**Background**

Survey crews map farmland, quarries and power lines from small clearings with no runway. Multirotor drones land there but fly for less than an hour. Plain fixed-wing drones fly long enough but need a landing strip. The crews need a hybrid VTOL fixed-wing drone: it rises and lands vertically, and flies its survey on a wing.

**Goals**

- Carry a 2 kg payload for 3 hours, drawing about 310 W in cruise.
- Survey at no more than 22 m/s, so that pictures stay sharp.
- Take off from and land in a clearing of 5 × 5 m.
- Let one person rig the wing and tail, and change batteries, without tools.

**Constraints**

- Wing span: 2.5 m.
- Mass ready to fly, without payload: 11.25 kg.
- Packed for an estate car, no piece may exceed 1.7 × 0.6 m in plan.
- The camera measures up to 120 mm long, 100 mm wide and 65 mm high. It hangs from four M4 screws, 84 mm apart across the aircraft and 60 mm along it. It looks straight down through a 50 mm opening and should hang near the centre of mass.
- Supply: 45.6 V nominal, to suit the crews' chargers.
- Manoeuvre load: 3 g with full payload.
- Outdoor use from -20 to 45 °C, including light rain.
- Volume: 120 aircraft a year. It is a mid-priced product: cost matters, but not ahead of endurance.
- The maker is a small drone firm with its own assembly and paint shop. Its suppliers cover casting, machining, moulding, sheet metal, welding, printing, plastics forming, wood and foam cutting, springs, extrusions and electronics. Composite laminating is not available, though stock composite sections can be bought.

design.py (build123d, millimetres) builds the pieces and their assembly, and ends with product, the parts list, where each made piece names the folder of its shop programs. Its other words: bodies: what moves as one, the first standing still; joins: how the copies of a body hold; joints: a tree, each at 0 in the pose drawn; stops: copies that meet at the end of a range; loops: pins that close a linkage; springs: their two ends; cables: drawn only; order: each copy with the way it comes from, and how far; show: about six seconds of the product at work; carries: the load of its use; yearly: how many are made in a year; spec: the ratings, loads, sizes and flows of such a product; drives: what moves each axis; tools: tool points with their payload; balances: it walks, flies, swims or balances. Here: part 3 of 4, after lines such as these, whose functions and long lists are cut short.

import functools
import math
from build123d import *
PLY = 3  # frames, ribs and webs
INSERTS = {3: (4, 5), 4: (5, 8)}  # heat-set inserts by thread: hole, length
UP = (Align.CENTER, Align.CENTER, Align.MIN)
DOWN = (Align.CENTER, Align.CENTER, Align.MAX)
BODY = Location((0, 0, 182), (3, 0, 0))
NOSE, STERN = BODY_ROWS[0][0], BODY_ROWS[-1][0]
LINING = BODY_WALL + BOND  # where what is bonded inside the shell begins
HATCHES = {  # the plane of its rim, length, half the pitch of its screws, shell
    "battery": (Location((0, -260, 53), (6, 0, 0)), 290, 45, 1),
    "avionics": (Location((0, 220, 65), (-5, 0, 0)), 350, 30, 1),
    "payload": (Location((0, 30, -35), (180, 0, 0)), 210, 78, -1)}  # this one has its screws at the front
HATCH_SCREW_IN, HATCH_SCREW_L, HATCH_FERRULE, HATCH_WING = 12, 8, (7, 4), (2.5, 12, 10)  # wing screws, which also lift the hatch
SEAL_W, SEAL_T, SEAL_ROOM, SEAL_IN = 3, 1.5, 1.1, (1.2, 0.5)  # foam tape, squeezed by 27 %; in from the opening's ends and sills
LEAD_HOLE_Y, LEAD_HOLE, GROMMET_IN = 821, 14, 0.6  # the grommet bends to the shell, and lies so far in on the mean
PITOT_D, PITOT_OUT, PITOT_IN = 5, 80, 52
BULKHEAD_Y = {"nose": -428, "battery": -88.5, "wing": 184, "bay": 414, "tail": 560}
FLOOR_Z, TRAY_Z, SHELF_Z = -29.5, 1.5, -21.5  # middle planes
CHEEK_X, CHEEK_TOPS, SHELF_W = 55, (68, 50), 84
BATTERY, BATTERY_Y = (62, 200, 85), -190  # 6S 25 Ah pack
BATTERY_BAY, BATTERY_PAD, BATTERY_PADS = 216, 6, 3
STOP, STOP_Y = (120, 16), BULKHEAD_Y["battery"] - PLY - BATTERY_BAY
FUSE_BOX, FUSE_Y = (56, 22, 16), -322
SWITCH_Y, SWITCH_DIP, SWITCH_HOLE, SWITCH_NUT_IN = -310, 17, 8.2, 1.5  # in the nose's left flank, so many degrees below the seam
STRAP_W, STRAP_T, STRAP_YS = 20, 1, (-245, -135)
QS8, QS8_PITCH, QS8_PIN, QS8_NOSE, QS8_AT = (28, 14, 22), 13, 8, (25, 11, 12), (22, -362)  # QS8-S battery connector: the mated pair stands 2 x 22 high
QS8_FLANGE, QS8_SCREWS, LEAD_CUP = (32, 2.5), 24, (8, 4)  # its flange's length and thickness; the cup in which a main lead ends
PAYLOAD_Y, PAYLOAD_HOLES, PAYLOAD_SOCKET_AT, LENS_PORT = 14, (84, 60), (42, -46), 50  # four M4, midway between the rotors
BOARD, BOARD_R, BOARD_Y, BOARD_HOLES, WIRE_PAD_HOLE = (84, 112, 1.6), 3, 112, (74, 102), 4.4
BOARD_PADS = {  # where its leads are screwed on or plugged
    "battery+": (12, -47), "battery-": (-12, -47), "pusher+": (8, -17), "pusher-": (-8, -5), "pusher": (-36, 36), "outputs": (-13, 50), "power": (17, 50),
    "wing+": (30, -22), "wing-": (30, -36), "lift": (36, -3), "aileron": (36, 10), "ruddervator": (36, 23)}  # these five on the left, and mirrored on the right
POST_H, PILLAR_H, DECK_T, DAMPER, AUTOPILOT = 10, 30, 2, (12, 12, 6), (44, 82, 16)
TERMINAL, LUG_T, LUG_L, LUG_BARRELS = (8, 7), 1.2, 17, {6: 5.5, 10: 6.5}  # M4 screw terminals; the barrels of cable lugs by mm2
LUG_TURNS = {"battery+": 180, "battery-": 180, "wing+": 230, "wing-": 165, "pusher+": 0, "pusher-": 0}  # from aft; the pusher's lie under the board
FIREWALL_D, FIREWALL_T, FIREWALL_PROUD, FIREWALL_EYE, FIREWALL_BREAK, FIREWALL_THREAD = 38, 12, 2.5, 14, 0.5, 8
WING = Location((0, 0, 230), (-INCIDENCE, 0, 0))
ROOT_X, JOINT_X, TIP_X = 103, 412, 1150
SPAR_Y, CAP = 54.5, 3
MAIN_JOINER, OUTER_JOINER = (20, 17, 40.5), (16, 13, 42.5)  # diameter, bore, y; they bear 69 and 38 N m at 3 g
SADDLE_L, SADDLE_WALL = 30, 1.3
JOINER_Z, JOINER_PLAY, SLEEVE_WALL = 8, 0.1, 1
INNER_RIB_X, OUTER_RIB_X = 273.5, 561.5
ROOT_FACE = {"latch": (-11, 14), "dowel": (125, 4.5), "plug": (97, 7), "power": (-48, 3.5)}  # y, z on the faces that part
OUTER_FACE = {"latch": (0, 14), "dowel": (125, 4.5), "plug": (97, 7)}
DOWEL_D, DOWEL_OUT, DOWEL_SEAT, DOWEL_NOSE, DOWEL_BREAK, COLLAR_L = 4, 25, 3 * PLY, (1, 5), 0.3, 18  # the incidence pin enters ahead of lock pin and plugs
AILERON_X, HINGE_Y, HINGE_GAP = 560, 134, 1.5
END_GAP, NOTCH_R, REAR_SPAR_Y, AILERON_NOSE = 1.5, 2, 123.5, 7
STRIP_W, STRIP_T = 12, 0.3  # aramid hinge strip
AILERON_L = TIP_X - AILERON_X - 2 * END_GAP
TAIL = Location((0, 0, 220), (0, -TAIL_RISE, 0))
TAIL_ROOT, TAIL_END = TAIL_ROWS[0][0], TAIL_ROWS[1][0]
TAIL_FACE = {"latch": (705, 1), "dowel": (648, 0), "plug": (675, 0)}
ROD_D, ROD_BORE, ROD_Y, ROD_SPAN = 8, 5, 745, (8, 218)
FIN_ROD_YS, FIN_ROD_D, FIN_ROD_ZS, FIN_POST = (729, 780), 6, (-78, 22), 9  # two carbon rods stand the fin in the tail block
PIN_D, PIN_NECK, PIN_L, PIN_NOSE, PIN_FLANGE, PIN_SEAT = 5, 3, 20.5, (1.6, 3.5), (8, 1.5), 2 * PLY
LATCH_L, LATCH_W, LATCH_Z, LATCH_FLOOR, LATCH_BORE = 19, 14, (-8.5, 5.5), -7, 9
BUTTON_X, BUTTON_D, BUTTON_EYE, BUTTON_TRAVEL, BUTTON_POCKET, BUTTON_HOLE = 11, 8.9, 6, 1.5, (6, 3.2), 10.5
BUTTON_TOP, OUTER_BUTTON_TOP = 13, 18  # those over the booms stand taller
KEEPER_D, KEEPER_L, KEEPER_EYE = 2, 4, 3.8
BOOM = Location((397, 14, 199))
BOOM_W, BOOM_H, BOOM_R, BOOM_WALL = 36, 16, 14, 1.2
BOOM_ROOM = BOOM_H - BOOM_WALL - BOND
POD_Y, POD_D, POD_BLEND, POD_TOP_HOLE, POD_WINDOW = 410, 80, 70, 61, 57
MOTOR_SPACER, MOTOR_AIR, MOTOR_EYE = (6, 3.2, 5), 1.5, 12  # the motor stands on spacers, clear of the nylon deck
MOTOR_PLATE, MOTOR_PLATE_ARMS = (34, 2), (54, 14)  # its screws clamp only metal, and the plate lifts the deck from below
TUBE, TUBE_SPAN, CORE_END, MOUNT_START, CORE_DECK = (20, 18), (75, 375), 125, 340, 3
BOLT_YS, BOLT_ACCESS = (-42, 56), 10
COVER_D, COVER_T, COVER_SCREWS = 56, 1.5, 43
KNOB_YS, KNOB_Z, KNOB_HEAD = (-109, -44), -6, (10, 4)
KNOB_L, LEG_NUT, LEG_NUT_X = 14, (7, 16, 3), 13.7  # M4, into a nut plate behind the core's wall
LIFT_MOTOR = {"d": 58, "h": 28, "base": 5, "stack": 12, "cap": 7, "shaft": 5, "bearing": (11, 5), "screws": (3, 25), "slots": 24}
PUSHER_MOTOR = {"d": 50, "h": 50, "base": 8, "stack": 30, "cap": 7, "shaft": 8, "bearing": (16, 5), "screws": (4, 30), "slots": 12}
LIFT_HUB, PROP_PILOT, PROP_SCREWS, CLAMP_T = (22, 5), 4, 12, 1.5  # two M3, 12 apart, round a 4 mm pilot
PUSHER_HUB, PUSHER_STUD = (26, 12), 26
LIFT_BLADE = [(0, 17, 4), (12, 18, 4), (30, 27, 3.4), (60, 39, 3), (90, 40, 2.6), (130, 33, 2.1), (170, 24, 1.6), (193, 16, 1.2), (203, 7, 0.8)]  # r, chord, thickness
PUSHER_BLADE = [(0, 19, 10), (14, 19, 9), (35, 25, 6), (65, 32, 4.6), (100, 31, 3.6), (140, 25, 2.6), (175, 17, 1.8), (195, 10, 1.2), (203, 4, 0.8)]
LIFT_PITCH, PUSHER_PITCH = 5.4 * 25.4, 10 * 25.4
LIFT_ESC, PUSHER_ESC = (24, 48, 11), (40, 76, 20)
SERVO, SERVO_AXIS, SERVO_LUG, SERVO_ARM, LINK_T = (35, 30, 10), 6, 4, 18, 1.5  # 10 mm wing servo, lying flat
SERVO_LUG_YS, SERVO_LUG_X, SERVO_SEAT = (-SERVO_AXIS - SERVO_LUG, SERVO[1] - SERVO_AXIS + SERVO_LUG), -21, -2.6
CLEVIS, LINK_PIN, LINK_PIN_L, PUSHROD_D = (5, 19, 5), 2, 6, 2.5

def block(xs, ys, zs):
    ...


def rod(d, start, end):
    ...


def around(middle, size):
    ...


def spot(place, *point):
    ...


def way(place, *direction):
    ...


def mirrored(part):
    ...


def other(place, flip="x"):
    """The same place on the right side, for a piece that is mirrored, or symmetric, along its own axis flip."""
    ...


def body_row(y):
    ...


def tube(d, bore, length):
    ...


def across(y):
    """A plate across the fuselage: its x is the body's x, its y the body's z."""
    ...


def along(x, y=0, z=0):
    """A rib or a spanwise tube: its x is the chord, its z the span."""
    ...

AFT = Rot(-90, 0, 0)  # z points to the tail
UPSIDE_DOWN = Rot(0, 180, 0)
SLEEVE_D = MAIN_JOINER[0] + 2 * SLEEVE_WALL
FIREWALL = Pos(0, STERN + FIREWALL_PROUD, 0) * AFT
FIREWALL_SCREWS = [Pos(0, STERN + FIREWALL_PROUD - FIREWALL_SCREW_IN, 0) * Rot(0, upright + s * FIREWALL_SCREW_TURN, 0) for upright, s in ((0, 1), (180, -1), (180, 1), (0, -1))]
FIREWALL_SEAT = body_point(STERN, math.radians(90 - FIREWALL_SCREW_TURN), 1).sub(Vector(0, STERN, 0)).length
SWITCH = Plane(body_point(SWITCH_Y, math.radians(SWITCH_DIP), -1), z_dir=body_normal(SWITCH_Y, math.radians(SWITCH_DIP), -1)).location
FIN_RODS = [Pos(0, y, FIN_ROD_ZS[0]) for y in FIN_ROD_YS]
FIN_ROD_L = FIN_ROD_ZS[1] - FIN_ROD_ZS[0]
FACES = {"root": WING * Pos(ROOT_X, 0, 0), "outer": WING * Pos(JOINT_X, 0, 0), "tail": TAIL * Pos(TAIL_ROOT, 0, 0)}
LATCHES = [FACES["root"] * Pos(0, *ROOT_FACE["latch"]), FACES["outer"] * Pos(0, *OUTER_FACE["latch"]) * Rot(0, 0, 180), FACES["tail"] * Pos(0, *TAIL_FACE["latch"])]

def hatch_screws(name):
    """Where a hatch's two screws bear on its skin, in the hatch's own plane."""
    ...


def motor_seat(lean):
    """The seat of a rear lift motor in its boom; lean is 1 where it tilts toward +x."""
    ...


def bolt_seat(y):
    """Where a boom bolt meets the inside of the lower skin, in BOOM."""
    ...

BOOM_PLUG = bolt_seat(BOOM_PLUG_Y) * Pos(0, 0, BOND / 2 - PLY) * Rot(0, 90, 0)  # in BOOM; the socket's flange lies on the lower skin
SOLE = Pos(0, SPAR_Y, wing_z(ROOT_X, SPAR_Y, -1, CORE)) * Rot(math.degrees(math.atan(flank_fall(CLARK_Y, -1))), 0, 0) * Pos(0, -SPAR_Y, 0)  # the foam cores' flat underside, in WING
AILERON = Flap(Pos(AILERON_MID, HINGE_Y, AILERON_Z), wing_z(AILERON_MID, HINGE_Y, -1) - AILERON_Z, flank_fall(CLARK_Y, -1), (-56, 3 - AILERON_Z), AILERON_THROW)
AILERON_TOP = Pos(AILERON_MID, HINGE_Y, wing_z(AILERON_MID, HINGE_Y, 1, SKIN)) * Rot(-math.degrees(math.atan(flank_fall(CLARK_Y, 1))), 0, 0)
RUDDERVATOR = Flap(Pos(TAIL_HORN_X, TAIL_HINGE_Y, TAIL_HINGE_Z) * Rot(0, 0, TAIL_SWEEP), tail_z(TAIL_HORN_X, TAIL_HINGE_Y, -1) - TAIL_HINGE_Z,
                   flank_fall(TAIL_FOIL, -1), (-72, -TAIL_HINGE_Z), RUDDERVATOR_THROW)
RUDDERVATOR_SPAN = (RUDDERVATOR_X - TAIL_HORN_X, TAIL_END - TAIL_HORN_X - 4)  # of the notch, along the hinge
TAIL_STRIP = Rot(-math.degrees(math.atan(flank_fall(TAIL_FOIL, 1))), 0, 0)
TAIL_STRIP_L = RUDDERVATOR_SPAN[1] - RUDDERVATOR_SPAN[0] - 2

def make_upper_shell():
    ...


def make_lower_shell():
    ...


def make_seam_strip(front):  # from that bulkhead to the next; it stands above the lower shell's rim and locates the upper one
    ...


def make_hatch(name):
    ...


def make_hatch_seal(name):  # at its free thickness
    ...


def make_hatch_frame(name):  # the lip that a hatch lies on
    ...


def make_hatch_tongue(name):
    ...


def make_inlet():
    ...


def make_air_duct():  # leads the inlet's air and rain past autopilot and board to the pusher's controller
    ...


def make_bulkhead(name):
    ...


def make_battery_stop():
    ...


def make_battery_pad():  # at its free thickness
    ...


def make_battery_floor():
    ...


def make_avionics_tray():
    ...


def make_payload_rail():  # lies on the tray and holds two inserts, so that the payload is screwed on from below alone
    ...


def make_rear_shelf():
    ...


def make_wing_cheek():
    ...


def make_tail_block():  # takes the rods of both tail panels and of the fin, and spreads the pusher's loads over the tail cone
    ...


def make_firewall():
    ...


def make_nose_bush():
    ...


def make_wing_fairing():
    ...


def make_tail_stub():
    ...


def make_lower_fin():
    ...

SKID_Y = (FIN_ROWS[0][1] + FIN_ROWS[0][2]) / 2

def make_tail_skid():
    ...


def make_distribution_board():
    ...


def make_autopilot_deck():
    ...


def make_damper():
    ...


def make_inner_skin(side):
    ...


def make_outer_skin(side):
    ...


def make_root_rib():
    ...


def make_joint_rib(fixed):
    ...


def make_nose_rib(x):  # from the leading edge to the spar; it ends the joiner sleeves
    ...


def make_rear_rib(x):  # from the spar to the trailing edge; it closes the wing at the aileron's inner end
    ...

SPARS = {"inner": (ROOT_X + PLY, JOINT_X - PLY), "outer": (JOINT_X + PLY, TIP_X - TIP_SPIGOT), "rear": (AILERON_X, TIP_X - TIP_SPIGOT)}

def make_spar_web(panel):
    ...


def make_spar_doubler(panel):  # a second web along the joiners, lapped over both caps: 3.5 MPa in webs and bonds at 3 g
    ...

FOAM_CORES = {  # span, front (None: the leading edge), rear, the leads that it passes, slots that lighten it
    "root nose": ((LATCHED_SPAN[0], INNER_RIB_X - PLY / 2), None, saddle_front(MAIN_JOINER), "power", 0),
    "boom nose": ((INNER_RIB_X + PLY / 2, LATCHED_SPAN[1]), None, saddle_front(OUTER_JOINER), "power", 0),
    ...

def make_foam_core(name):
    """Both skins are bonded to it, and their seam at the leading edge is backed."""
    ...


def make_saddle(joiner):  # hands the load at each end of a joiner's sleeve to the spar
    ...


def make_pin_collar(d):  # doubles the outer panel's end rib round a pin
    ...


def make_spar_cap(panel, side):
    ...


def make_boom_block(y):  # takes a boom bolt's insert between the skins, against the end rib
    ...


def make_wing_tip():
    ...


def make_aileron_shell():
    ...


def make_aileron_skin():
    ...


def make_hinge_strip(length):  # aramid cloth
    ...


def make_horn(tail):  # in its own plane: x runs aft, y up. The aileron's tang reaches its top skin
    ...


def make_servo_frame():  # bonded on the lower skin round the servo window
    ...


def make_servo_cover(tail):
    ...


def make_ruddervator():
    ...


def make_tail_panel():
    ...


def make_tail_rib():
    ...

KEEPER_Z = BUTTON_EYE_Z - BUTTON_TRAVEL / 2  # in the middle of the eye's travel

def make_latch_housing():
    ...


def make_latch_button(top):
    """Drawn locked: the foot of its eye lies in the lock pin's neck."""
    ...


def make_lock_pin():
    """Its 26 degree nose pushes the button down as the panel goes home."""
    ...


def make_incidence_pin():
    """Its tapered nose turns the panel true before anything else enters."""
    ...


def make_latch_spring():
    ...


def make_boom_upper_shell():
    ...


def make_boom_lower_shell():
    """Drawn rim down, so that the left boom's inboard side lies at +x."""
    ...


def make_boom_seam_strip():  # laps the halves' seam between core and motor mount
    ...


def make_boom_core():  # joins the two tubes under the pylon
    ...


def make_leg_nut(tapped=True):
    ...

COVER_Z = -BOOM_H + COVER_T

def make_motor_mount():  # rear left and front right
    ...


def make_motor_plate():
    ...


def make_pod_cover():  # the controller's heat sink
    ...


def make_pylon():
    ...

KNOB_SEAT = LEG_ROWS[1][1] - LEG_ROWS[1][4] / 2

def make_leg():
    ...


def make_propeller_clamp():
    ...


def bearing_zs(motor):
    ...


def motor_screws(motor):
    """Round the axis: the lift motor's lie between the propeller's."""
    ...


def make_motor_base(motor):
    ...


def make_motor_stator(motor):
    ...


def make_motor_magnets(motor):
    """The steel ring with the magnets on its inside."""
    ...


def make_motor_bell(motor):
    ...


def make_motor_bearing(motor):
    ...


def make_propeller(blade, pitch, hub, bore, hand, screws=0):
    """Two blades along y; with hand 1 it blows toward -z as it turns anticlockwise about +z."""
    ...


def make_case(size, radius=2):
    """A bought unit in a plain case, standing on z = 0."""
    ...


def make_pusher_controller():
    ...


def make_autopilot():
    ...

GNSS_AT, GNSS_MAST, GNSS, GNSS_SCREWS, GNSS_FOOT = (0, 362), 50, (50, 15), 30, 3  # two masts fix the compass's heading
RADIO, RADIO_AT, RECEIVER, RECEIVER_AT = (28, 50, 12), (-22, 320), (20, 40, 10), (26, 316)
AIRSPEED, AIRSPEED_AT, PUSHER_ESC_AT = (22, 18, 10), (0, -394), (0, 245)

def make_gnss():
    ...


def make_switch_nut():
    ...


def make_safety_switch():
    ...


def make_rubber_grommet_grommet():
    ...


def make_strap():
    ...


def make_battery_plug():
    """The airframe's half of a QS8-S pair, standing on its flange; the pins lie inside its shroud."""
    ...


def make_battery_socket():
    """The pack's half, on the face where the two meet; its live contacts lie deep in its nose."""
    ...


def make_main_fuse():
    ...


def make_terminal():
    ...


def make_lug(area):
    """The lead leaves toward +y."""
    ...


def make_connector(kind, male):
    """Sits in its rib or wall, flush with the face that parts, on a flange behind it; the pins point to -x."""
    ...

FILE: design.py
def make_pitot():
    with BuildPart() as probe:
        add(Pos(0, 0, -PITOT_IN) * tube(PITOT_D, 2, PITOT_IN + PITOT_OUT))
        fillet(probe.edges().group_by(Axis.Z)[-1].sort_by(SortBy.LENGTH)[-1], 1.2)
    return probe.part


def make_servo_case():
    """The output turns about x at the origin; the lugs lie in the middle plane."""
    face = -3.5
    with BuildPart() as case:
        add(block((face - SERVO[0], face), (-SERVO_AXIS, SERVO[1] - SERVO_AXIS), around(0, SERVO[2])))
        with BuildSketch(Plane((SERVO_LUG_X, sum(SERVO_LUG_YS) / 2, -1))):
            SlotCenterToCenter(SERVO_LUG_YS[1] - SERVO_LUG_YS[0], 7, rotation=90)
            with GridLocations(0, SERVO_LUG_YS[1] - SERVO_LUG_YS[0], 1, 2):
                Circle(1.2, mode=Mode.SUBTRACT)
        extrude(amount=2)
        add(rod(5.05, (face - 6.1, 0, 0), (face, 0, 0)), mode=Mode.SUBTRACT)
    return case.part


def make_servo_arm():
    with BuildPart() as arm:
        with BuildSketch(Plane.YZ):
            Circle(4)
            with Locations((0, -SERVO_ARM / 2)):
                SlotCenterToCenter(SERVO_ARM, 5, rotation=90)
            with Locations((0, -SERVO_ARM)):
                Circle(LINK_PIN / 2 + 0.05, mode=Mode.SUBTRACT)
        extrude(amount=LINK_T / 2, both=True)
        add([rod(5, (-9.5, 0, 0), (0, 0, 0)), rod(8, (-3.4, 0, 0), (0, 0, 0))])  # splined output shaft and hub
    return arm.part


CLEVIS_SOCKET = 10


def make_clevis():
    """The pin runs along x at the origin; the rod leaves toward +y."""
    width, length, height = CLEVIS
    with BuildPart() as clevis:
        add(block(around(0, width), (-height / 2, length - height / 2), around(0, height)))
        fillet(clevis.edges().filter_by(Axis.X).group_by(Axis.Y)[0], 2)
        add(block(around(0, LINK_T + 0.2), (-height, CLEVIS_SOCKET - 1), around(0, height)), mode=Mode.SUBTRACT)
        add([rod(LINK_PIN, (-width, 0, 0), (width, 0, 0)), rod(PUSHROD_D + 0.05, (0, CLEVIS_SOCKET, 0), (0, length, 0))], mode=Mode.SUBTRACT)
    return clevis.part


def make_screw(d, length, head, height, domed=True):
    with BuildPart() as screw:
        Cylinder(d / 2, length, align=DOWN)
        Cylinder(head / 2, height, align=UP)
        fillet(screw.edges().group_by(Axis.Z)[-1], height * (0.8 if domed else 0.1))
        with BuildSketch(Plane.XY.offset(height)):
            RegularPolygon(d * 0.35, 6, major_radius=False)
        extrude(amount=-height * 0.6, mode=Mode.SUBTRACT)
    return screw.part


def make_hatch_screw():  # its ferrule is flared into the hatch, and a spring draws the screw up into it; drawn as one
    with BuildPart() as screw:
        Box(*HATCH_WING, align=UP)
        fillet(screw.edges().filter_by(Axis.X), 3)
        Cylinder(HATCH_FERRULE[0] / 2, HATCH_FERRULE[1], align=UP)
        Cylinder(1.5, HATCH_SCREW_L, align=DOWN)
    return screw.part


def make_knob():
    with BuildPart() as knob:
        Cylinder(2, KNOB_L, align=DOWN)
        Cylinder(KNOB_HEAD[0] / 2, KNOB_HEAD[1], align=UP)
        with PolarLocations(KNOB_HEAD[0] / 2 + 0.2, 12):
            Cylinder(0.6, KNOB_HEAD[1], align=UP, mode=Mode.SUBTRACT)
    return knob.part


def make_insert(d, outside, length):
    with BuildPart() as insert:
        add(Pos(0, 0, -length) * tube(outside, d, length))
    return insert.part


def make_dowel(d, length):
    with BuildPart() as dowel:
        Cylinder(d / 2, length, align=UP)
        chamfer(dowel.edges().filter_by(GeomType.CIRCLE), d / 10)
    return dowel.part


def make_standoff(height, male):
    """M3, 5.5 across flats; male: with a stud of 6 below."""
    with BuildPart() as standoff:
        with BuildSketch():
            RegularPolygon(2.75, 6, major_radius=False)
        extrude(amount=height)
        if male:
            add(rod(3, (0, 0, 0), (0, 0, -6)))
        add(rod(3, (0, 0, (height - 8) * male), (0, 0, height)), mode=Mode.SUBTRACT)
    return standoff.part


def make_lock_nut(d, flats, hexagon, height):
    with BuildPart() as nut:
        with BuildSketch():
            RegularPolygon(flats / 2, 6, major_radius=False)
        extrude(amount=hexagon)
        Cylinder(flats * 0.46, height, align=UP)
        Hole(d / 2)
    return nut.part


# ================================================================ Assembly

def pair(place, flip="x"):
    return [place, other(place, flip)]


def copies(piece, places):
    return [place * piece for place in places]


def level(z, y=0):
    return BODY * Pos(0, y, z)


HALF_TURN = Rot(0, 0, 180)
BOOMS = pair(BOOM)
PODS = [BOOMS[0], BOOMS[1] * HALF_TURN, BOOMS[0] * HALF_TURN, BOOMS[1]]  # rear left, front right, front left, rear right
ROTORS = ["rear left rotor", "front right rotor", "front left rotor", "rear right rotor"]
SEATS = [pod * motor_seat(lean) for pod, lean in zip(PODS, (1, 1, -1, -1))]
BELLS = [seat * Rot(0, 0, turn) for seat, turn in zip(SEATS, (0, 0, -5, 0))]
HUBS = [bell * Pos(0, 0, LIFT_MOTOR["h"]) for bell in BELLS]
PUSHER = BODY * FIREWALL
PUSHER_BELL = PUSHER * Rot(0, 0, -94)
PUSHER_HUB_END = PUSHER_BELL * Pos(0, 0, PUSHER_MOTOR["h"] + PUSHER_HUB[1])
ALL_LATCHES = [place for latch in LATCHES for place in pair(latch, "y")]
LATCH_NAMES = [f"{side} {joint} latch" for joint in ("root", "outer", "tail") for side in ("left", "right")]
FLAPS = [(WING * AILERON.hinge, AILERON), (TAIL * RUDDERVATOR.hinge, RUDDERVATOR)]
FLAP_NAMES = ["left aileron", "right aileron", "left ruddervator", "right ruddervator"]
SERVOS = [hinge * flap.servo for hinge, flap in FLAPS]
LINK_ENDS = [place for hinge, flap in FLAPS for rod_at in pair(hinge * flap.pushrod) for place in (rod_at, rod_at * Pos(0, flap.length, 0) * HALF_TURN)]

HATCH_PLANES = {name: BODY * plane for name, (plane, *_) in HATCHES.items()}
HATCH_SEATS = [HATCH_PLANES[name] * seat for name in HATCHES for seat in hatch_screws(name)]
TRAY_TOP, SHELF_TOP, FLOOR_TOP = (z + PLY / 2 for z in (TRAY_Z, SHELF_Z, FLOOR_Z))
BOARD_AT = level(TRAY_TOP + POST_H, BOARD_Y)
DECK_TOP = BOARD_AT * Pos(0, 0, BOARD[2] + PILLAR_H + DECK_T)
CORNERS = [Pos(x, y, 0) for x in around(0, BOARD_HOLES[0]) for y in around(0, BOARD_HOLES[1])]
QS8S = pair(BODY * Pos(*QS8_AT, FLOOR_TOP))
QS8_SEATS = [plug * Pos(0, y, 0) for plug in QS8S for y in around(0, QS8_SCREWS)]
TERMINALS = {name: BOARD_AT * Pos(*BOARD_PADS[name], 0) * (UPSIDE_DOWN if "pusher" in name else Pos(0, 0, BOARD[2])) * Rot(0, 0, turn) for name, turn in LUG_TURNS.items()}
ALL_TERMINALS = [place for name, left in TERMINALS.items() for place in (pair(left) if "wing" in name else [left])]  # battery, wings, pusher
LUGS = [terminal * Pos(0, 0, TERMINAL[1]) for terminal in ALL_TERMINALS]
RAILS = pair(BODY * Pos(PAYLOAD_HOLES[0] / 2, PAYLOAD_Y, TRAY_TOP))
PAYLOAD_SOCKET = BODY * Pos(*PAYLOAD_SOCKET_AT, TRAY_TOP - PLY) * Rot(0, 90, 0)
MASTS = [BODY * Pos(GNSS_AT[0], y, SHELF_TOP) for y in around(GNSS_AT[1], GNSS_SCREWS)]
MOTOR_PLATES = [seat * Pos(0, 0, -MOTOR_SPACER[2]) for seat in SEATS]  # their upper faces
NOSE_AT = level(0, NOSE) * Rot(90, 0, 0)
KNOBS = [place for y in KNOB_YS for place in pair(BOOM * Pos(0, y, KNOB_Z) * Rot(0, -90, 0))]
BOLTS = [boom * Pos(0, y, BOOM_ROOM - CORE_DECK) * UPSIDE_DOWN for y in BOLT_YS for boom in BOOMS]
FITTINGS = {"root": ROOT_FACE, "outer": OUTER_FACE, "tail": TAIL_FACE}
PLUGS, POWER_PLUG = {name: FACES[name] * Pos(0, *FITTINGS[name]["plug"]) for name in FACES}, FACES["root"] * Pos(0, *ROOT_FACE["power"])
SLEEVE_STOPS = around(INNER_RIB_X, PLY)
WASHER_T = {3: 0.5, 4: 0.8, 8: 1.6}


def sleeve(joiner, length):
    return tube(joiner[0] + 2 * SLEEVE_WALL, joiner[0] + JOINER_PLAY, length)


def spanwise(joiner, x):
    return WING * along(x, joiner[2], JOINER_Z)


def saddle_places(joiner, start, end):
    """At both ends of the clear length between two ribs, left and right."""
    return [place for x in (start + SADDLE_L / 2 + 0.1, end - SADDLE_L / 2 - 0.1) for place in pair(spanwise(joiner, x), "z")]


def spar_places(panel, behind=0):
    return pair(WING * Pos(SPARS[panel][0], behind, 0) * across(REAR_SPAR_Y if panel == "rear" else SPAR_Y), "z")


def rib_places(x, frame=WING):
    return pair(frame * along(x), "z")


if __name__ == "__main__":
    assembly = Compound(children=[
        BODY * make_lower_shell(),  # Lower fuselage shell-1
        BODY * make_upper_shell(),  # Upper fuselage shell-1
        *copies(make_seam_strip("nose"), pair(BODY, "z")),  # Nose seam strip
        *copies(make_seam_strip("battery"), pair(BODY, "z")),  # Battery seam strip
        *copies(make_seam_strip("wing"), pair(BODY, "z")),  # Wing seam strip
        *copies(make_seam_strip("bay"), pair(BODY, "z")),  # Bay seam strip
        *copies(make_seam_strip("tail"), pair(BODY, "z")),  # Tail seam strip
        HATCH_PLANES["battery"] * make_hatch("battery"),  # Battery hatch-1
        HATCH_PLANES["avionics"] * make_hatch("avionics"),  # Avionics hatch-1
        HATCH_PLANES["payload"] * make_hatch("payload"),  # Payload hatch-1
        HATCH_PLANES["battery"] * make_hatch_frame("battery"),  # Battery hatch frame-1
        HATCH_PLANES["avionics"] * make_hatch_frame("avionics"),  # Avionics hatch frame-1
        HATCH_PLANES["payload"] * make_hatch_frame("payload"),  # Payload hatch frame-1
        HATCH_PLANES["battery"] * make_hatch_tongue("battery"),  # Battery hatch tongue-1
        HATCH_PLANES["avionics"] * make_hatch_tongue("avionics"),  # Avionics hatch tongue-1
        HATCH_PLANES["payload"] * make_hatch_tongue("payload"),  # Payload hatch tongue-1
        *copies(make_hatch_screw(), HATCH_SEATS),  # Hatch wing screw
        *copies(make_insert(3, *INSERTS[3]), [seat * Pos(0, 0, -LINING - 0.3) for seat in HATCH_SEATS]),  # Hatch insert
        HATCH_PLANES["battery"] * make_hatch_seal("battery"),  # Battery hatch seal-1
        HATCH_PLANES["avionics"] * make_hatch_seal("avionics"),  # Avionics hatch seal-1
        BODY * make_inlet(),  # Dorsal inlet-1
        HATCH_PLANES["avionics"] * make_air_duct(),  # Air duct-1
        BODY * Pos(0, LEAD_HOLE_Y, GROMMET_IN - body_row(LEAD_HOLE_Y)[1]) * UPSIDE_DOWN * make_rubber_grommet_grommet(),  # Grommet-1
        BODY * across(BULKHEAD_Y["nose"]) * make_bulkhead("nose"),  # Nose bulkhead-1
        BODY * across(BULKHEAD_Y["battery"]) * make_bulkhead("battery"),  # Battery bulkhead-1
        BODY * across(BULKHEAD_Y["wing"]) * make_bulkhead("wing"),  # Wing bulkhead-1
        BODY * across(BULKHEAD_Y["bay"]) * make_bulkhead("bay"),  # Bay bulkhead-1
        BODY * across(BULKHEAD_Y["tail"]) * make_bulkhead("tail"),  # Tail bulkhead-1
        level(FLOOR_Z) * make_battery_floor(),  # Battery floor-1
        level(FLOOR_TOP) * across(STOP_Y) * make_battery_stop(),  # Battery stop-1
        *copies(make_battery_pad(), [level(FLOOR_TOP + STOP[1] / 2) * across(STOP_Y + PLY / 2 + (k + 0.5) * BATTERY_PAD) for k in range(BATTERY_PADS)]),  # Battery pad
        level(TRAY_Z) * make_avionics_tray(),  # Avionics tray-1
        *copies(make_payload_rail(), RAILS),  # Payload rail
        *copies(make_insert(4, *INSERTS[4]), [rail * Pos(0, y, INSERTS[4][1]) for rail in RAILS for y in around(0, PAYLOAD_HOLES[1])]),  # Payload insert
        PAYLOAD_SOCKET * make_connector("plug", False),  # Payload socket-1
        level(SHELF_Z) * make_rear_shelf(),  # Rear shelf-1
        *copies(make_wing_cheek(), rib_places(CHEEK_X, BODY)),  # Wing cheek
        BODY * make_tail_block(),  # Tail block-1
        NOSE_AT * make_nose_bush(),  # Nose bush-1
        NOSE_AT * make_pitot(),  # Pitot tube-1
        Location() * make_lower_fin(),  # Lower fin-1
        *copies(tube(FIN_ROD_D, 0, FIN_ROD_L), [BODY * place for place in FIN_RODS]),  # Fin rod
        Pos(0, SKID_Y, 0) * make_tail_skid(),  # Tail skid-1
        WING * make_wing_fairing(),  # Left wing fairing-1
        WING * mirrored(make_wing_fairing()),  # Right wing fairing-1
        TAIL * make_tail_stub(),  # Left tail stub-1
        other(TAIL) * mirrored(make_tail_stub()),  # Right tail stub-1

        *copies(make_case(BATTERY, 4), pair(BODY * Pos(BATTERY[0] / 2 + 0.5, BATTERY_Y, FLOOR_TOP))),  # Battery
        *copies(make_strap(), [level(0, y) for y in STRAP_YS]),  # Battery strap
        *copies(make_battery_socket(), [plug * Pos(0, 0, QS8[2]) for plug in QS8S]),  # Battery socket
        *copies(make_battery_plug(), QS8S),  # Battery plug
        *copies(make_screw(3, 12, 5.7, 1.65), [seat * Pos(0, 0, QS8_FLANGE[1]) for seat in QS8_SEATS]),  # Plug screw
        *copies(tube(7, 3.2, WASHER_T[3]), [seat * Pos(0, 0, -PLY) * UPSIDE_DOWN for seat in QS8_SEATS]),  # Plug washer
        *copies(make_lock_nut(3, 5.5, 2.4, 4), [seat * Pos(0, 0, -PLY - WASHER_T[3]) * UPSIDE_DOWN for seat in QS8_SEATS]),  # Plug nut
        level(FLOOR_TOP, FUSE_Y) * make_main_fuse(),  # Main fuse-1
        BOARD_AT * make_distribution_board(),  # Distribution board-1
        *copies(make_terminal(), ALL_TERMINALS),  # Board terminal
        *copies(make_lug(10), LUGS[:2]),  # Main lug
        *copies(make_lug(6), LUGS[2:]),  # Branch lug
        *copies(make_screw(4, 6, 7.6, 2.2), [lug * Pos(0, 0, LUG_T) for lug in LUGS]),  # Terminal screw, thread lock
        *copies(make_standoff(POST_H, False), [level(TRAY_TOP, BOARD_Y) * corner for corner in CORNERS]),  # Board standoff
        *copies(make_standoff(PILLAR_H, True), [BOARD_AT * Pos(0, 0, BOARD[2]) * corner for corner in CORNERS]),  # Deck standoff
        *copies(make_screw(3, 8, 5.7, 1.65), [level(TRAY_TOP - PLY, BOARD_Y) * corner * UPSIDE_DOWN for corner in CORNERS]),  # Tray screw, thread lock
        *copies(make_screw(3, 8, 5.7, 1.65), [DECK_TOP * corner for corner in CORNERS]),  # Deck screw, thread lock
        DECK_TOP * Pos(0, 0, -DECK_T / 2) * make_autopilot_deck(),  # Autopilot deck-1
        *copies(make_damper(), [DECK_TOP * Pos(x, y, DAMPER[2] / 2) for x in (-15, 15) for y in (-32, 32)]),  # Autopilot damper
        DECK_TOP * Pos(0, 0, DAMPER[2]) * make_autopilot(),  # Autopilot-1
        BODY * SWITCH * make_safety_switch(),  # Safety switch-1
        BODY * SWITCH * Pos(0, 0, -SWITCH_NUT_IN) * UPSIDE_DOWN * make_switch_nut(),  # Switch nut-1
        *copies(make_standoff(GNSS_MAST, False), MASTS),  # GNSS mast
        *copies(make_screw(3, 8, 5.7, 1.65), [mast * end for end in (Pos(0, 0, -PLY) * UPSIDE_DOWN, Pos(0, 0, GNSS_MAST + GNSS_FOOT)) for mast in MASTS]),  # Mast screw, nylon patch
        BODY * Pos(*GNSS_AT, SHELF_TOP + GNSS_MAST) * make_gnss(),  # GNSS receiver-1
        BODY * Pos(*RADIO_AT, SHELF_TOP) * make_case(RADIO),  # Telemetry radio-1
        BODY * Pos(*RECEIVER_AT, SHELF_TOP) * make_case(RECEIVER),  # Control receiver-1
        BODY * Pos(*AIRSPEED_AT, FLOOR_TOP) * make_case(AIRSPEED),  # Airspeed sensor-1
        BODY * Pos(*PUSHER_ESC_AT, SHELF_TOP) * make_pusher_controller(),  # Pusher controller-1

        PUSHER * make_firewall(),  # Firewall-1
        *copies(make_screw(3, 10, 5.7, 1.65), [BODY * place * Pos(0, 0, FIREWALL_SEAT) for place in FIREWALL_SCREWS]),  # Firewall screw, nylon patch
        *copies(make_screw(4, 18, 7, 4, False), [PUSHER * place * Pos(0, 0, -FIREWALL_T) * UPSIDE_DOWN for place in motor_screws(PUSHER_MOTOR)]),  # Pusher screw, thread lock
        PUSHER * make_motor_base(PUSHER_MOTOR),  # Pusher motor base-1
        PUSHER * make_motor_stator(PUSHER_MOTOR),  # Pusher motor stator-1
        *copies(make_motor_bearing(PUSHER_MOTOR), [PUSHER * Pos(0, 0, z) for z in bearing_zs(PUSHER_MOTOR)]),  # Pusher motor bearing
        PUSHER_BELL * make_motor_magnets(PUSHER_MOTOR),  # Pusher motor magnets-1
        PUSHER_BELL * make_motor_bell(PUSHER_MOTOR),  # Pusher motor bell-1
        PUSHER_HUB_END * UPSIDE_DOWN * make_propeller(PUSHER_BLADE, PUSHER_PITCH, PUSHER_HUB, PUSHER_MOTOR["shaft"], 1),  # Pusher propeller-1
        PUSHER_HUB_END * tube(16, 8.4, WASHER_T[8]),  # Propeller washer-1
        PUSHER_HUB_END * Pos(0, 0, WASHER_T[8]) * make_lock_nut(8, 13, 6.8, 9.2),  # Propeller nut-1

        spanwise(MAIN_JOINER, -ROOT_X) * sleeve(MAIN_JOINER, 2 * ROOT_X),  # Fuselage sleeve-1
        spanwise(MAIN_JOINER, 0.5 - SLEEVE_STOPS[0]) * tube(*MAIN_JOINER[:2], 2 * SLEEVE_STOPS[0] - 1),  # Main joiner-1
        *copies(sleeve(MAIN_JOINER, SLEEVE_STOPS[0] - ROOT_X), pair(spanwise(MAIN_JOINER, ROOT_X))),  # Root sleeve
        *copies(sleeve(OUTER_JOINER, JOINT_X - SLEEVE_STOPS[1]), pair(spanwise(OUTER_JOINER, SLEEVE_STOPS[1]))),  # Joint sleeve
        *copies(sleeve(OUTER_JOINER, AILERON_X - JOINT_X), pair(spanwise(OUTER_JOINER, JOINT_X))),  # Outer sleeve
        *copies(tube(*OUTER_JOINER[:2], AILERON_X - SLEEVE_STOPS[1] - 1), pair(spanwise(OUTER_JOINER, SLEEVE_STOPS[1] + 0.5))),  # Outer joiner
        WING * make_inner_skin(1),  # Left inner upper skin-1
        WING * mirrored(make_inner_skin(1)),  # Right inner upper skin-1
        WING * make_inner_skin(-1),  # Left inner lower skin-1
        WING * mirrored(make_inner_skin(-1)),  # Right inner lower skin-1
        WING * make_outer_skin(1),  # Left outer upper skin-1
        WING * mirrored(make_outer_skin(1)),  # Right outer upper skin-1
        WING * make_outer_skin(-1),  # Left outer lower skin-1
        WING * mirrored(make_outer_skin(-1)),  # Right outer lower skin-1
        WING * make_wing_tip(),  # Left wing tip-1
        WING * mirrored(make_wing_tip()),  # Right wing tip-1
        *copies(make_root_rib(), rib_places(ROOT_X + PLY / 2)),  # Root rib
        *copies(make_nose_rib(INNER_RIB_X), rib_places(INNER_RIB_X)),  # Inner nose rib
        *copies(make_joint_rib(False), rib_places(JOINT_X - PLY / 2)),  # Inner joint rib
        *copies(make_joint_rib(True), rib_places(JOINT_X + PLY / 2)),  # Outer joint rib
        *copies(make_nose_rib(OUTER_RIB_X), rib_places(OUTER_RIB_X)),  # First nose rib
        *copies(make_rear_rib(AILERON_X - PLY / 2), rib_places(AILERON_X - PLY / 2)),  # Aileron bay rib
        *copies(make_saddle(MAIN_JOINER), saddle_places(MAIN_JOINER, ROOT_X + PLY, SLEEVE_STOPS[0])),  # Main saddle
        *copies(make_saddle(OUTER_JOINER), saddle_places(OUTER_JOINER, SLEEVE_STOPS[1], JOINT_X - PLY) + saddle_places(OUTER_JOINER, JOINT_X + PLY, AILERON_X)),  # Outer saddle
        *copies(make_pin_collar(PIN_D), pair(FACES["outer"] * along(1.5 * PLY, *OUTER_FACE["latch"]), "z")),  # Lock pin collar
        *copies(make_pin_collar(DOWEL_D), [place for k in (1.5, 2.5) for place in pair(FACES["outer"] * along(k * PLY, *OUTER_FACE["dowel"]), "z")]),  # Incidence pin collar
        *copies(make_spar_web("inner"), spar_places("inner")),  # Inner spar web
        *copies(make_spar_cap("inner", 1), spar_places("inner")),  # Inner upper cap
        *copies(make_spar_cap("inner", -1), spar_places("inner")),  # Inner lower cap
        *copies(make_spar_web("outer"), spar_places("outer")),  # Outer spar web
        *copies(make_spar_cap("outer", 1), spar_places("outer")),  # Outer upper cap
        *copies(make_spar_cap("outer", -1), spar_places("outer")),  # Outer lower cap
        *copies(make_spar_web("rear"), spar_places("rear")),  # Rear spar
        *copies(make_spar_doubler("inner"), spar_places("inner", PLY)),  # Inner spar doubler
        *copies(make_spar_doubler("outer"), spar_places("outer", PLY)),  # Outer spar doubler
        WING * SOLE * make_foam_core("root nose"),  # Left root nose core-1
        WING * SOLE * mirrored(make_foam_core("root nose")),  # Right root nose core-1
        WING * SOLE * make_foam_core("boom nose"),  # Left boom nose core-1
        WING * SOLE * mirrored(make_foam_core("boom nose")),  # Right boom nose core-1
        WING * SOLE * make_foam_core("inner rear"),  # Left inner rear core-1
        WING * SOLE * mirrored(make_foam_core("inner rear")),  # Right inner rear core-1
        WING * SOLE * make_foam_core("joint nose"),  # Left joint nose core-1
        WING * SOLE * mirrored(make_foam_core("joint nose")),  # Right joint nose core-1
        WING * SOLE * make_foam_core("joint rear"),  # Left joint rear core-1
        WING * SOLE * mirrored(make_foam_core("joint rear")),  # Right joint rear core-1
        WING * SOLE * make_foam_core("outer nose"),  # Left outer nose core-1
        WING * SOLE * mirrored(make_foam_core("outer nose")),  # Right outer nose core-1
        WING * SOLE * make_foam_core("middle rear"),  # Left middle rear core-1
        WING * SOLE * mirrored(make_foam_core("middle rear")),  # Right middle rear core-1
        WING * SOLE * make_foam_core("outer rear"),  # Left outer rear core-1
        WING * SOLE * mirrored(make_foam_core("outer rear")),  # Right outer rear core-1
        *copies(make_boom_block(BOLT_YS[0]), [boom * bolt_seat(BOLT_YS[0]) for boom in BOOMS]),  # Front boom block
        *copies(make_boom_block(BOLT_YS[1]), [boom * bolt_seat(BOLT_YS[1]) for boom in BOOMS]),  # Rear boom block
        *copies(make_insert(4, *INSERTS[4]), [boom * bolt_seat(y) * Pos(0, 0, 0.4) * UPSIDE_DOWN for y in BOLT_YS for boom in BOOMS]),  # Boom insert
        *copies(make_aileron_shell(), pair(WING * AILERON_TOP)),  # Aileron shell
        *copies(make_aileron_skin(), pair(WING * AILERON_TOP)),  # Aileron skin
        *copies(make_hinge_strip(AILERON_L), pair(WING * AILERON_TOP * Pos(0, 0, -STRIP_T / 2))),  # Aileron hinge strip
        SERVOS[0] * make_servo_frame(),  # Left servo frame-1
        other(SERVOS[0]) * mirrored(make_servo_frame()),  # Right servo frame-1
        SERVOS[0] * make_servo_cover(False),  # Left wing servo cover-1
        other(SERVOS[0]) * mirrored(make_servo_cover(False)),  # Right wing servo cover-1

        TAIL * make_tail_panel(),  # Left tail panel-1
        other(TAIL) * mirrored(make_tail_panel()),  # Right tail panel-1
        FLAPS[1][0] * make_ruddervator(),  # Left ruddervator-1
        other(FLAPS[1][0]) * mirrored(make_ruddervator()),  # Right ruddervator-1
        *copies(make_hinge_strip(TAIL_STRIP_L), pair(FLAPS[1][0] * TAIL_STRIP * Pos(sum(RUDDERVATOR_SPAN) / 2, 0, 0))),  # Tail hinge strip
        *copies(make_tail_rib(), rib_places(TAIL_ROOT + PLY / 2, TAIL)),  # Tail rib
        *copies(tube(ROD_D, ROD_BORE, ROD_SPAN[1] - ROD_SPAN[0]), pair(TAIL * along(ROD_SPAN[0], ROD_Y))),  # Tail rod
        SERVOS[1] * make_servo_cover(True),  # Left tail servo cover-1
        other(SERVOS[1]) * mirrored(make_servo_cover(True)),  # Right tail servo cover-1

        *copies(make_servo_case(), [place for servo in SERVOS for place in pair(servo, "z")]),  # Servo
        *copies(make_servo_arm(), [place for servo in SERVOS for place in pair(servo, "y")]),  # Servo arm
        *copies(make_screw(2.2, 9.5, 4.2, 1.8), [place * Pos(0, 0, SERVO_SEAT) * UPSIDE_DOWN for servo in SERVOS for side in range(2) for y in SERVO_LUG_YS for place in [pair(servo * Pos(SERVO_LUG_X, y, 0))[side]]]),  # Servo screw
        *copies(make_horn(False), pair(FLAPS[0][0] * AILERON.horn * along(0), "z")),  # Aileron horn
        *copies(make_horn(True), pair(FLAPS[1][0] * RUDDERVATOR.horn * along(0), "z")),  # Tail horn
        *copies(make_clevis(), LINK_ENDS),  # Clevis
        *copies(make_dowel(LINK_PIN, LINK_PIN_L), [end * along(-LINK_PIN_L / 2) for end in LINK_ENDS]),  # Clevis pin
        *copies(tube(PUSHROD_D, 0, AILERON.length - 2 * CLEVIS_SOCKET), [end * Pos(0, CLEVIS_SOCKET, 0) * AFT for end in LINK_ENDS[0:4:2]]),  # Aileron pushrod
        *copies(tube(PUSHROD_D, 0, RUDDERVATOR.length - 2 * CLEVIS_SOCKET), [end * Pos(0, CLEVIS_SOCKET, 0) * AFT for end in LINK_ENDS[4::2]]),  # Tail pushrod

        *copies(make_latch_housing(), ALL_LATCHES),  # Latch housing
        *copies(make_latch_button(BUTTON_TOP), [latch * Pos(BUTTON_X, 0, 0) for latch in ALL_LATCHES[:2] + ALL_LATCHES[4:]]),  # Latch button
        *copies(make_latch_button(OUTER_BUTTON_TOP), [latch * Pos(BUTTON_X, 0, 0) for latch in ALL_LATCHES[2:4]]),  # Outer latch button
        *copies(make_latch_spring(), [latch * Pos(BUTTON_X, 0, LATCH_FLOOR) for latch in ALL_LATCHES]),  # Latch spring
        *copies(make_dowel(KEEPER_D, KEEPER_L), [latch * Pos(BUTTON_X, LATCH_W / 2 - KEEPER_L, KEEPER_Z) * AFT for latch in ALL_LATCHES]),  # Latch keeper
        *copies(make_lock_pin(), [latch * along(0) for latch in ALL_LATCHES]),  # Lock pin
        *copies(make_incidence_pin(), [place for name in FACES for place in pair(FACES[name] * along(0, *FITTINGS[name]["dowel"]) * Rot(0, 180 * (name == "outer"), 0))]),  # Incidence pin
        *copies(make_connector("power", True), pair(POWER_PLUG, "y")),  # Root plug
        *copies(make_connector("power", False), pair(POWER_PLUG, "y")),  # Root socket
        *copies(make_connector("power", True), [boom * BOOM_PLUG for boom in BOOMS]),  # Boom plug
        *copies(make_connector("power", False), [boom * BOOM_PLUG for boom in BOOMS]),  # Boom socket
        *copies(make_connector("plug", True), [place for plug in PLUGS.values() for place in pair(plug, "y")]),  # Servo plug
        *copies(make_connector("plug", False), [place for plug in PLUGS.values() for place in pair(plug, "y")]),  # Servo socket

        *copies(make_boom_upper_shell(), BOOMS),  # Boom upper shell
        BOOM * UPSIDE_DOWN * make_boom_lower_shell(),  # Left boom lower shell-1
        other(BOOM * UPSIDE_DOWN) * mirrored(make_boom_lower_shell()),  # Right boom lower shell-1
        *copies(make_boom_core(), BOOMS),  # Boom core
        *copies(make_boom_seam_strip(), [pod * turn for pod in PODS for turn in (Location(), UPSIDE_DOWN)]),  # Boom seam strip
        *copies(tube(*TUBE, TUBE_SPAN[1] - TUBE_SPAN[0]), [pod * Pos(0, TUBE_SPAN[0], 0) * AFT for pod in PODS]),  # Boom tube
        *copies(make_motor_mount(), PODS[:2]),  # Anticlockwise motor mount
        *copies(mirrored(make_motor_mount()), PODS[2:]),  # Clockwise motor mount
        BOOM * make_pylon(),  # Left pylon-1
        other(BOOM) * mirrored(make_pylon()),  # Right pylon-1
        BOOM * make_leg(),  # Left leg-1
        other(BOOM) * mirrored(make_leg()),  # Right leg-1
        *copies(make_knob(), [knob * Pos(0, 0, -KNOB_SEAT) for knob in KNOBS]),  # Leg knob
        *copies(make_leg_nut(), [knob * Pos(0, 0, LEG_NUT_X - LEG_NUT[2] / 2) for knob in KNOBS]),  # Leg nut plate
        *copies(tube(9, 4.3, WASHER_T[4]), BOLTS),  # Boom washer
        *copies(make_screw(4, 20, 7, 4, False), [bolt * Pos(0, 0, WASHER_T[4]) for bolt in BOLTS]),  # Boom bolt, nylon patch
        *copies(make_pod_cover(), [pod * Pos(0, POD_Y, COVER_Z - COVER_T / 2) for pod in PODS]),  # Pod cover
        *copies(make_case(LIFT_ESC), [pod * Pos(0, POD_Y, COVER_Z) for pod in PODS]),  # Lift controller
        *copies(make_screw(2.9, 9.5, 5.5, 2.4), [pod * Pos(x, POD_Y, -BOOM_H) * UPSIDE_DOWN for pod in PODS for x in around(0, COVER_SCREWS)]),  # Pod screw
        *copies(make_motor_base(LIFT_MOTOR), SEATS),  # Lift motor base
        *copies(make_motor_stator(LIFT_MOTOR), SEATS),  # Lift motor stator
        *copies(make_motor_bearing(LIFT_MOTOR), [seat * Pos(0, 0, z) for seat in SEATS for z in bearing_zs(LIFT_MOTOR)]),  # Lift motor bearing
        *copies(make_motor_magnets(LIFT_MOTOR), BELLS),  # Lift motor magnets
        *copies(make_motor_bell(LIFT_MOTOR), BELLS),  # Lift motor bell
        *copies(make_motor_plate(), [top * Pos(0, 0, -MOTOR_PLATE[1] / 2) for top in MOTOR_PLATES]),  # Motor plate
        *copies(tube(*MOTOR_SPACER), [top * place for top in MOTOR_PLATES for place in motor_screws(LIFT_MOTOR)]),  # Motor spacer
        *copies(make_screw(3, 12, 5.7, 1.65), [top * place * Pos(0, 0, -MOTOR_PLATE[1]) * UPSIDE_DOWN for top in MOTOR_PLATES for place in motor_screws(LIFT_MOTOR)]),  # Motor screw, thread lock
        *copies(make_propeller(LIFT_BLADE, LIFT_PITCH, LIFT_HUB, PROP_PILOT, 1, PROP_SCREWS), HUBS[:2]),  # Anticlockwise propeller
        *copies(make_propeller(LIFT_BLADE, LIFT_PITCH, LIFT_HUB, PROP_PILOT, -1, PROP_SCREWS), HUBS[2:]),  # Clockwise propeller
        *copies(make_propeller_clamp(), [hub * Pos(0, 0, LIFT_HUB[1] + CLAMP_T / 2) for hub in HUBS]),  # Propeller clamp
        *copies(make_screw(3, 10, 5.7, 1.65), [hub * Pos(0, y, LIFT_HUB[1] + CLAMP_T) for hub in HUBS for y in around(0, PROP_SCREWS)]),  # Propeller screw, thread lock
    ])


# ================================================================ Product

SIDES = ((1, "Left"), (2, "Right"))
WHITE, CARBON = "white paint", "#23262b plastic"


def xyz(vector):
    return [round(v, 4) for v in vector]


def of(piece, *numbers):
    return [f"{piece}-{n}" for n in numbers]


def made(material, finish, *names, **words):
    return {name: {"folder": name.lower().replace(" ", "_"), "material": material, "finish": finish, **words} for name in names}


def handed(*names):
    return [f"{side} {name}" for name in names for _, side in SIDES]


def bought(what, material, finish, grams, **words):
    return {"bought": what, "material": material, "finish": finish, "grams": grams, **words}


def carbon(what, area, length):
    return bought(f"carbon fibre {what}, cut to {length:.0f}", "carbon fibre", CARBON, round(area * length * 0.00155, 1))


def carbon_tube(d, bore, length):
    return carbon(f"tube {d:g} x {bore:g}" if bore else f"rod {d:g}", math.pi / 4 * (d * d - bore * bore), length)

def thread(d, start, end, male=False, pitch=None):
    return {"male": male, "d": d, "pitch": pitch or {3: 0.5, 4: 0.7, 8: 1.25}[d], "from": xyz(start), "to": xyz(end)}


def motor_pieces(name, what, motor, grams, bell_finish, bell_threads):
    holes = [thread(motor["screws"][0], spot(place, 0, 0, 0), spot(place, 0, 0, motor["base"])) for place in motor_screws(motor)]
    return {f"{name} base": bought(what, "aluminium 7075", "black anodised", grams[0], threads=holes),
            f"{name} stator": bought(what, "copper on silicon steel", "copper", grams[1]),
            f"{name} bearing": bought(what, "stainless steel", "steel", grams[2]),
            f"{name} magnets": bought(what, "steel and neodymium", "black anodised", grams[3]),
            f"{name} bell": bought(what, "aluminium 7075", bell_finish, grams[4], threads=bell_threads)}


def standoff(height, what, threads):
    return bought(f"hexagon standoff M3 x {height}{what}, 5.5 across flats, aluminium", "aluminium", "aluminium", round(height * 0.06, 1), threads=threads)


SERVO_NAME = "wing servo 30 x 10 x 35, 7.4 V, 0.9 N m, metal gears 300:1, ball bearing, potentiometer"
LIFT_H, PUSHER_H = LIFT_MOTOR["h"], PUSHER_MOTOR["h"]
pieces = {
    **made("ASA", WHITE, "Lower fuselage shell", "Upper fuselage shell", "Battery hatch", "Avionics hatch", "Payload hatch", "Aileron shell", "Aileron skin", "Boom upper shell",
           *handed("inner upper skin", "inner lower skin", "outer upper skin", "outer lower skin", "boom lower shell")),
    **made("PA12", WHITE, "Lower fin", "Tail skid", *handed("wing fairing", "tail stub", "wing tip", "tail panel", "ruddervator", "wing servo cover", "tail servo cover", "pylon", "leg")),
    **made("PA12", "white plastic", *(f"{name} hatch {part}" for name in ("Battery", "Avionics", "Payload") for part in ("frame", "tongue")),
           "Air duct", "Main saddle", "Outer saddle", "Tail block", "Front boom block", "Rear boom block", "Boom core", "Anticlockwise motor mount", "Clockwise motor mount", *handed("servo frame"),
           "Payload rail", "Boom seam strip", *(f"{name.title()} seam strip" for name in BULKHEAD_Y)),
    **made("PA12", "#15161f paint", "Dorsal inlet"),
    **made("plywood", "plywood", *(f"{name.title()} bulkhead" for name in BULKHEAD_Y), "Battery floor", "Battery stop", "Avionics tray", "Rear shelf", "Wing cheek", "Root rib",
           "Inner nose rib", "Inner spar doubler", "Outer spar doubler", "Lock pin collar", "Incidence pin collar",
           "Inner joint rib", "Outer joint rib", "First nose rib", "Aileron bay rib", "Inner spar web", "Outer spar web", "Rear spar", "Tail rib"),
    **made("phenolic laminate", "black plastic", "Aileron horn", "Tail horn", "Autopilot deck"),
    **made("foam", "dark grey foam", "Autopilot damper", "Battery pad"),
    **made("foam", "light grey foam", *handed(*(f"{name} core" for name in FOAM_CORES))),
    **made("fabric", "white fabric", "Aileron hinge strip", "Tail hinge strip"),
    **made("aluminium 6061-T6", "black anodised", "Propeller clamp"),
    **made("aluminium 6061-T6", "aluminium", "Latch housing", "Pod cover", "Motor plate"),
    **made("aluminium 6061-T6", "black anodised", "Firewall", threads=[thread(3, *(spot(FIREWALL.inverse() * place, 0, 0, r) for r in (FIREWALL_D / 2, FIREWALL_D / 2 - FIREWALL_THREAD))) for place in FIREWALL_SCREWS]),
    **made("aluminium 6061-T6", WHITE, "Nose bush"),
    **made("stainless steel 303", "stainless steel", "Latch button", "Outer latch button", "Lock pin", "Incidence pin"),
    **made("stainless steel 304", "stainless steel", "Leg nut plate", threads=[thread(4, (0, 0, LEG_NUT[2] / 2), (0, 0, -LEG_NUT[2] / 2))]),
    **made("stainless steel 304", "stainless steel", "Latch spring"),
    **made("FR4", "green", "Distribution board"),
    **motor_pieces("Lift motor", "brushless outrunner motor 5112, 260 KV, 12S, 40 A, two ball bearings 685", LIFT_MOTOR, (27, 138, 2, 57, 21), "aluminium",
                   [thread(3, (0, y, LIFT_H), (0, y, LIFT_H - 3.8)) for y in around(0, PROP_SCREWS)]),
    **motor_pieces("Pusher motor", "brushless outrunner motor 4330, long shaft, 230 KV, 12S, 65 A, two ball bearings 688", PUSHER_MOTOR, (42, 205, 4, 95, 52), "black anodised",
                   [thread(8, (0, 0, PUSHER_H + PUSHER_STUD), (0, 0, PUSHER_H + PUSHER_HUB[1] - 2), True)]),
    "Anticlockwise propeller": bought("carbon propeller 16 x 5.4 inch, CCW", "carbon fibre", "#2c3342 plastic", 27),
    "Clockwise propeller": bought("carbon propeller 16 x 5.4 inch, CW", "carbon fibre", "#2c3342 plastic", 27),
    "Pusher propeller": bought("carbon propeller 16 x 10 inch", "carbon fibre", CARBON, 48),
    "Lift controller": bought("brushless speed controller 60 A, 12S, sensorless", "aluminium", "black anodised", 45),
    "Pusher controller": bought("brushless speed controller 115 A, 14S, sensorless", "aluminium", "black anodised", 110),
    "Servo": bought(SERVO_NAME, "aluminium", "#a01c20 anodised", 26),
    "Servo arm": bought(SERVO_NAME, "aluminium", "black anodised", 2),
    "Clevis": bought("clevis for 2.5 mm carbon rod, pin 2", "aluminium", "black anodised", 0.8),
    "Battery": bought("lithium polymer pack 6S, 22.8 V, 25 Ah, with balance lead and thermistor", "lithium polymer", "#2b3f66 plastic", 2600),  # its balance lead is not drawn
    "Main fuse": bought("MIDI fuse 125 A, 58 V, in a covered holder with M5 studs", "PA6", "black plastic", 32),
    **{f"{name} hatch seal": bought(f"self-adhesive EPDM foam tape {SEAL_W} x {SEAL_T}", "foam", "dark grey foam", 0.5) for name in ("Battery", "Avionics")},
    "Grommet": bought("rubber grommet for a 14 mm hole, 14 x 10, 1.5 mm panel", "rubber", "black rubber", 1.06, flexible=True),
    "Battery strap": bought("hook-and-loop strap 20 x 500", "fabric", "black fabric", 8),
    "Battery socket": bought("QS8-S anti-spark socket on the pack's leads, 8 mm contacts, 150 A", "PA6", "black plastic", 20),
    "Battery plug": bought("QS8 panel plug with flange, 8 mm contacts, 150 A", "PA6", "black plastic", 20),
    **{f"{name} plug": bought("D-sub 9W4 plug insert, 4 x 40 A and 5 signals", "PBT", "black plastic", 13) for name in ("Root", "Boom")},
    "Root socket": bought("D-sub 9W4 socket insert for blind mating, floating contacts, 4 x 40 A and 5 signals", "PBT", "black plastic", 13),
    "Boom socket": bought("D-sub 9W4 socket insert for blind mating, floating contacts with angled cups, 4 x 40 A and 5 signals", "PBT", "black plastic", 13),
    "Servo plug": bought("panel plug, 3 poles, 3 A", "PBT", "black plastic", 1),
    **{f"{name} socket": bought("panel socket for blind mating, floating contacts, 3 poles, 3 A", "PBT", "black plastic", 1) for name in ("Servo", "Payload")},
    "Board terminal": bought("solder-in screw terminal M4, 8 x 7, tinned copper", "copper", "tin", 2.7, threads=[thread(4, (0, 0, TERMINAL[1]), (0, 0, 1))]),
    "Main lug": bought("tubular cable lug 10 mm2, M4, tinned, with shrink sleeve", "copper", "tin", 3),
    "Branch lug": bought("tubular cable lug 6 mm2, M4, tinned, with shrink sleeve", "copper", "tin", 2),
    "Motor spacer": bought("aluminium round spacer M3 x 5, plain, outside 6", "aluminium", "aluminium", 0.27),
    "Hatch wing screw": bought("captive spring-loaded panel screw M3 x 8 with ferrule and white wing head", "stainless steel", "white plastic", 1.8, threads=[thread(3, (0, 0, 0), (0, 0, -HATCH_SCREW_L), True)]),
    "Autopilot": bought("autopilot flight controller board in its case, with gyros, accelerometers, barometer and 5 V outputs, 5 V 3 W", "ABS", "#d9661f plastic", 75),
    "Safety switch": bought("lit safety switch, 8 mm, sealed, for the autopilot", "ABS", "white plastic", 2, threads=[thread(8, (0, 0, 0), (0, 0, -6), True, 0.75)]),
    "Switch nut": bought("panel nut M8 x 0.75, 10 across flats", "brass", "brass", 0.6, threads=[thread(8, (0, 0, 0), (0, 0, 2), pitch=0.75)]),
    "GNSS receiver": bought("GNSS receiver with compass, 5 V", "ABS", "black plastic", 32),
    "Telemetry radio": bought("telemetry radio 900 MHz with antenna, 5 V 1 W", "ABS", "dark grey plastic", 30),
    "Control receiver": bought("remote control receiver 2.4 GHz, 5 V", "ABS", "black plastic", 12),
    "Airspeed sensor": bought("differential pressure sensor, I2C, 5 V", "ABS", "black plastic", 5),
    "Pitot tube": bought("pitot-static tube 5 x 132, two hose nipples", "aluminium", WHITE, 6),  # the hoses are drawn straight onto its end
    "Board standoff": standoff(POST_H, ", female-female", [thread(3, (0, 0, 0), (0, 0, POST_H))]),
    "Deck standoff": standoff(PILLAR_H, " + 6, male-female", [thread(3, (0, 0, 0), (0, 0, -6), True), thread(3, (0, 0, PILLAR_H), (0, 0, PILLAR_H - 8))]),
    "GNSS mast": standoff(GNSS_MAST, ", female-female", [thread(3, (0, 0, GNSS_MAST), (0, 0, GNSS_MAST - 8)), thread(3, (0, 0, 0), (0, 0, 8))]),
    "Leg knob": bought("knurled thumb screw M4 x 14, head 10 x 4, with a nylon locking patch", "stainless steel", "black", 3.4, threads=[thread(4, (0, 0, 0), (0, 0, -KNOB_L), True)]),
    "Latch keeper": bought("grooved pin DIN 1473 2 x 4", "stainless steel", "stainless steel", 0.1),
    "Clevis pin": bought("half-length grooved pin DIN 1472 2 x 6", "stainless steel", "stainless steel", 0.15),
    "Fuselage sleeve": carbon_tube(SLEEVE_D, MAIN_JOINER[0] + JOINER_PLAY, 2 * ROOT_X),
    "Root sleeve": carbon_tube(SLEEVE_D, MAIN_JOINER[0] + JOINER_PLAY, SLEEVE_STOPS[0] - ROOT_X),
    "Main joiner": carbon_tube(*MAIN_JOINER[:2], 2 * SLEEVE_STOPS[0] - 1),
    "Joint sleeve": carbon_tube(OUTER_JOINER[0] + 2 * SLEEVE_WALL, OUTER_JOINER[0] + JOINER_PLAY, JOINT_X - SLEEVE_STOPS[1]),
    "Outer sleeve": carbon_tube(OUTER_JOINER[0] + 2 * SLEEVE_WALL, OUTER_JOINER[0] + JOINER_PLAY, AILERON_X - JOINT_X),
    "Outer joiner": carbon_tube(*OUTER_JOINER[:2], AILERON_X - SLEEVE_STOPS[1] - 1),
    "Boom tube": carbon_tube(*TUBE, TUBE_SPAN[1] - TUBE_SPAN[0]),
    "Tail rod": carbon_tube(ROD_D, ROD_BORE, ROD_SPAN[1] - ROD_SPAN[0]),
    "Fin rod": carbon_tube(FIN_ROD_D, 0, FIN_ROD_L),
    "Aileron pushrod": carbon_tube(PUSHROD_D, 0, AILERON.length - 2 * CLEVIS_SOCKET),
    "Tail pushrod": carbon_tube(PUSHROD_D, 0, RUDDERVATOR.length - 2 * CLEVIS_SOCKET),
    **{f"{panel.title()} {side} cap": carbon(f"square rod {CAP} x {CAP}", CAP * CAP, SPARS[panel][1] - SPARS[panel][0]) for panel in ("inner", "outer") for side in ("upper", "lower")},
    **{name: {"bought": "ISO7380 M3x8", "finish": "stainless steel"} for name in ("Tray screw, thread lock", "Deck screw, thread lock", "Mast screw, nylon patch")},
    **{name: {"bought": size, "finish": "stainless steel"} for name, size in {
        "Pusher screw, thread lock": "ISO4762 M4x18", "Boom bolt, nylon patch": "ISO4762 M4x20", "Boom washer": "ISO7089 M4", "Servo screw": "TAPPING 2.2x9.5",
        "Pod screw": "TAPPING 2.9x9.5", "Propeller washer": "ISO7089 M8", "Propeller nut": "ISO7040 M8", "Firewall screw, nylon patch": "ISO7380 M3x10",
        "Motor screw, thread lock": "ISO7380 M3x12", "Terminal screw, thread lock": "ISO7380 M4x6", "Plug screw": "ISO7380 M3x12", "Plug washer": "ISO7089 M3", "Plug nut": "ISO10511 M3"}.items()},
    "Propeller screw, thread lock": {"bought": "ISO7380 M3x10", "finish": "black"},
    "Hatch insert": {"bought": "INSERT M3x5"}, "Payload insert": {"bought": "INSERT M4x8"}, "Boom insert": {"bought": "INSERT M4x8"},
}

# Inserts are knurled and melted in
# Pins, latch housings and plugs are bonded into the faces that part on one jig for both sides of a joint, so that they line up
bodies, joints, joins, loops, springs, stops, drives = {"airframe": []}, [], [], [], [], [], []


def join(how, piece, *others):
    joins.extend([piece, one, how] for one in others)


def joint(name, moves, place, axis, kind="hinge", on="airframe", **words):
    bodies[name] = moves
    joints.append({"name": name, "type": kind, "on": on, "moves": name, "at": xyz(place.position), "axis": xyz(axis), **words})


def put(names, place=None, direction=(0, 0, 1), travel=60, **words):
    step = {"put": [names] if isinstance(names, str) else names, **words}
    return step if place is None else {**step, "from": xyz(way(place, *direction)), "travel": travel}


def group(name, *steps):
    return {"group": name, "steps": list(steps)}


def each(piece, numbers, places, travel=30):
    """Screws and inserts, each along its own axis."""
    return [put(f"{piece}-{n}", place, travel=travel) for n, place in zip(numbers, places)]


X, Y, Z, BACK_X, BACK_Y, BACK_Z = (1, 0, 0), (0, 1, 0), (0, 0, 1), (-1, 0, 0), (0, -1, 0), (0, 0, -1)
UPPER, LOWER = "Upper fuselage shell-1", "Lower fuselage shell-1"
BUTTONS = [*of("Latch button", 1, 2), *of("Outer latch button", 1, 2), *of("Latch button", 3, 4)]
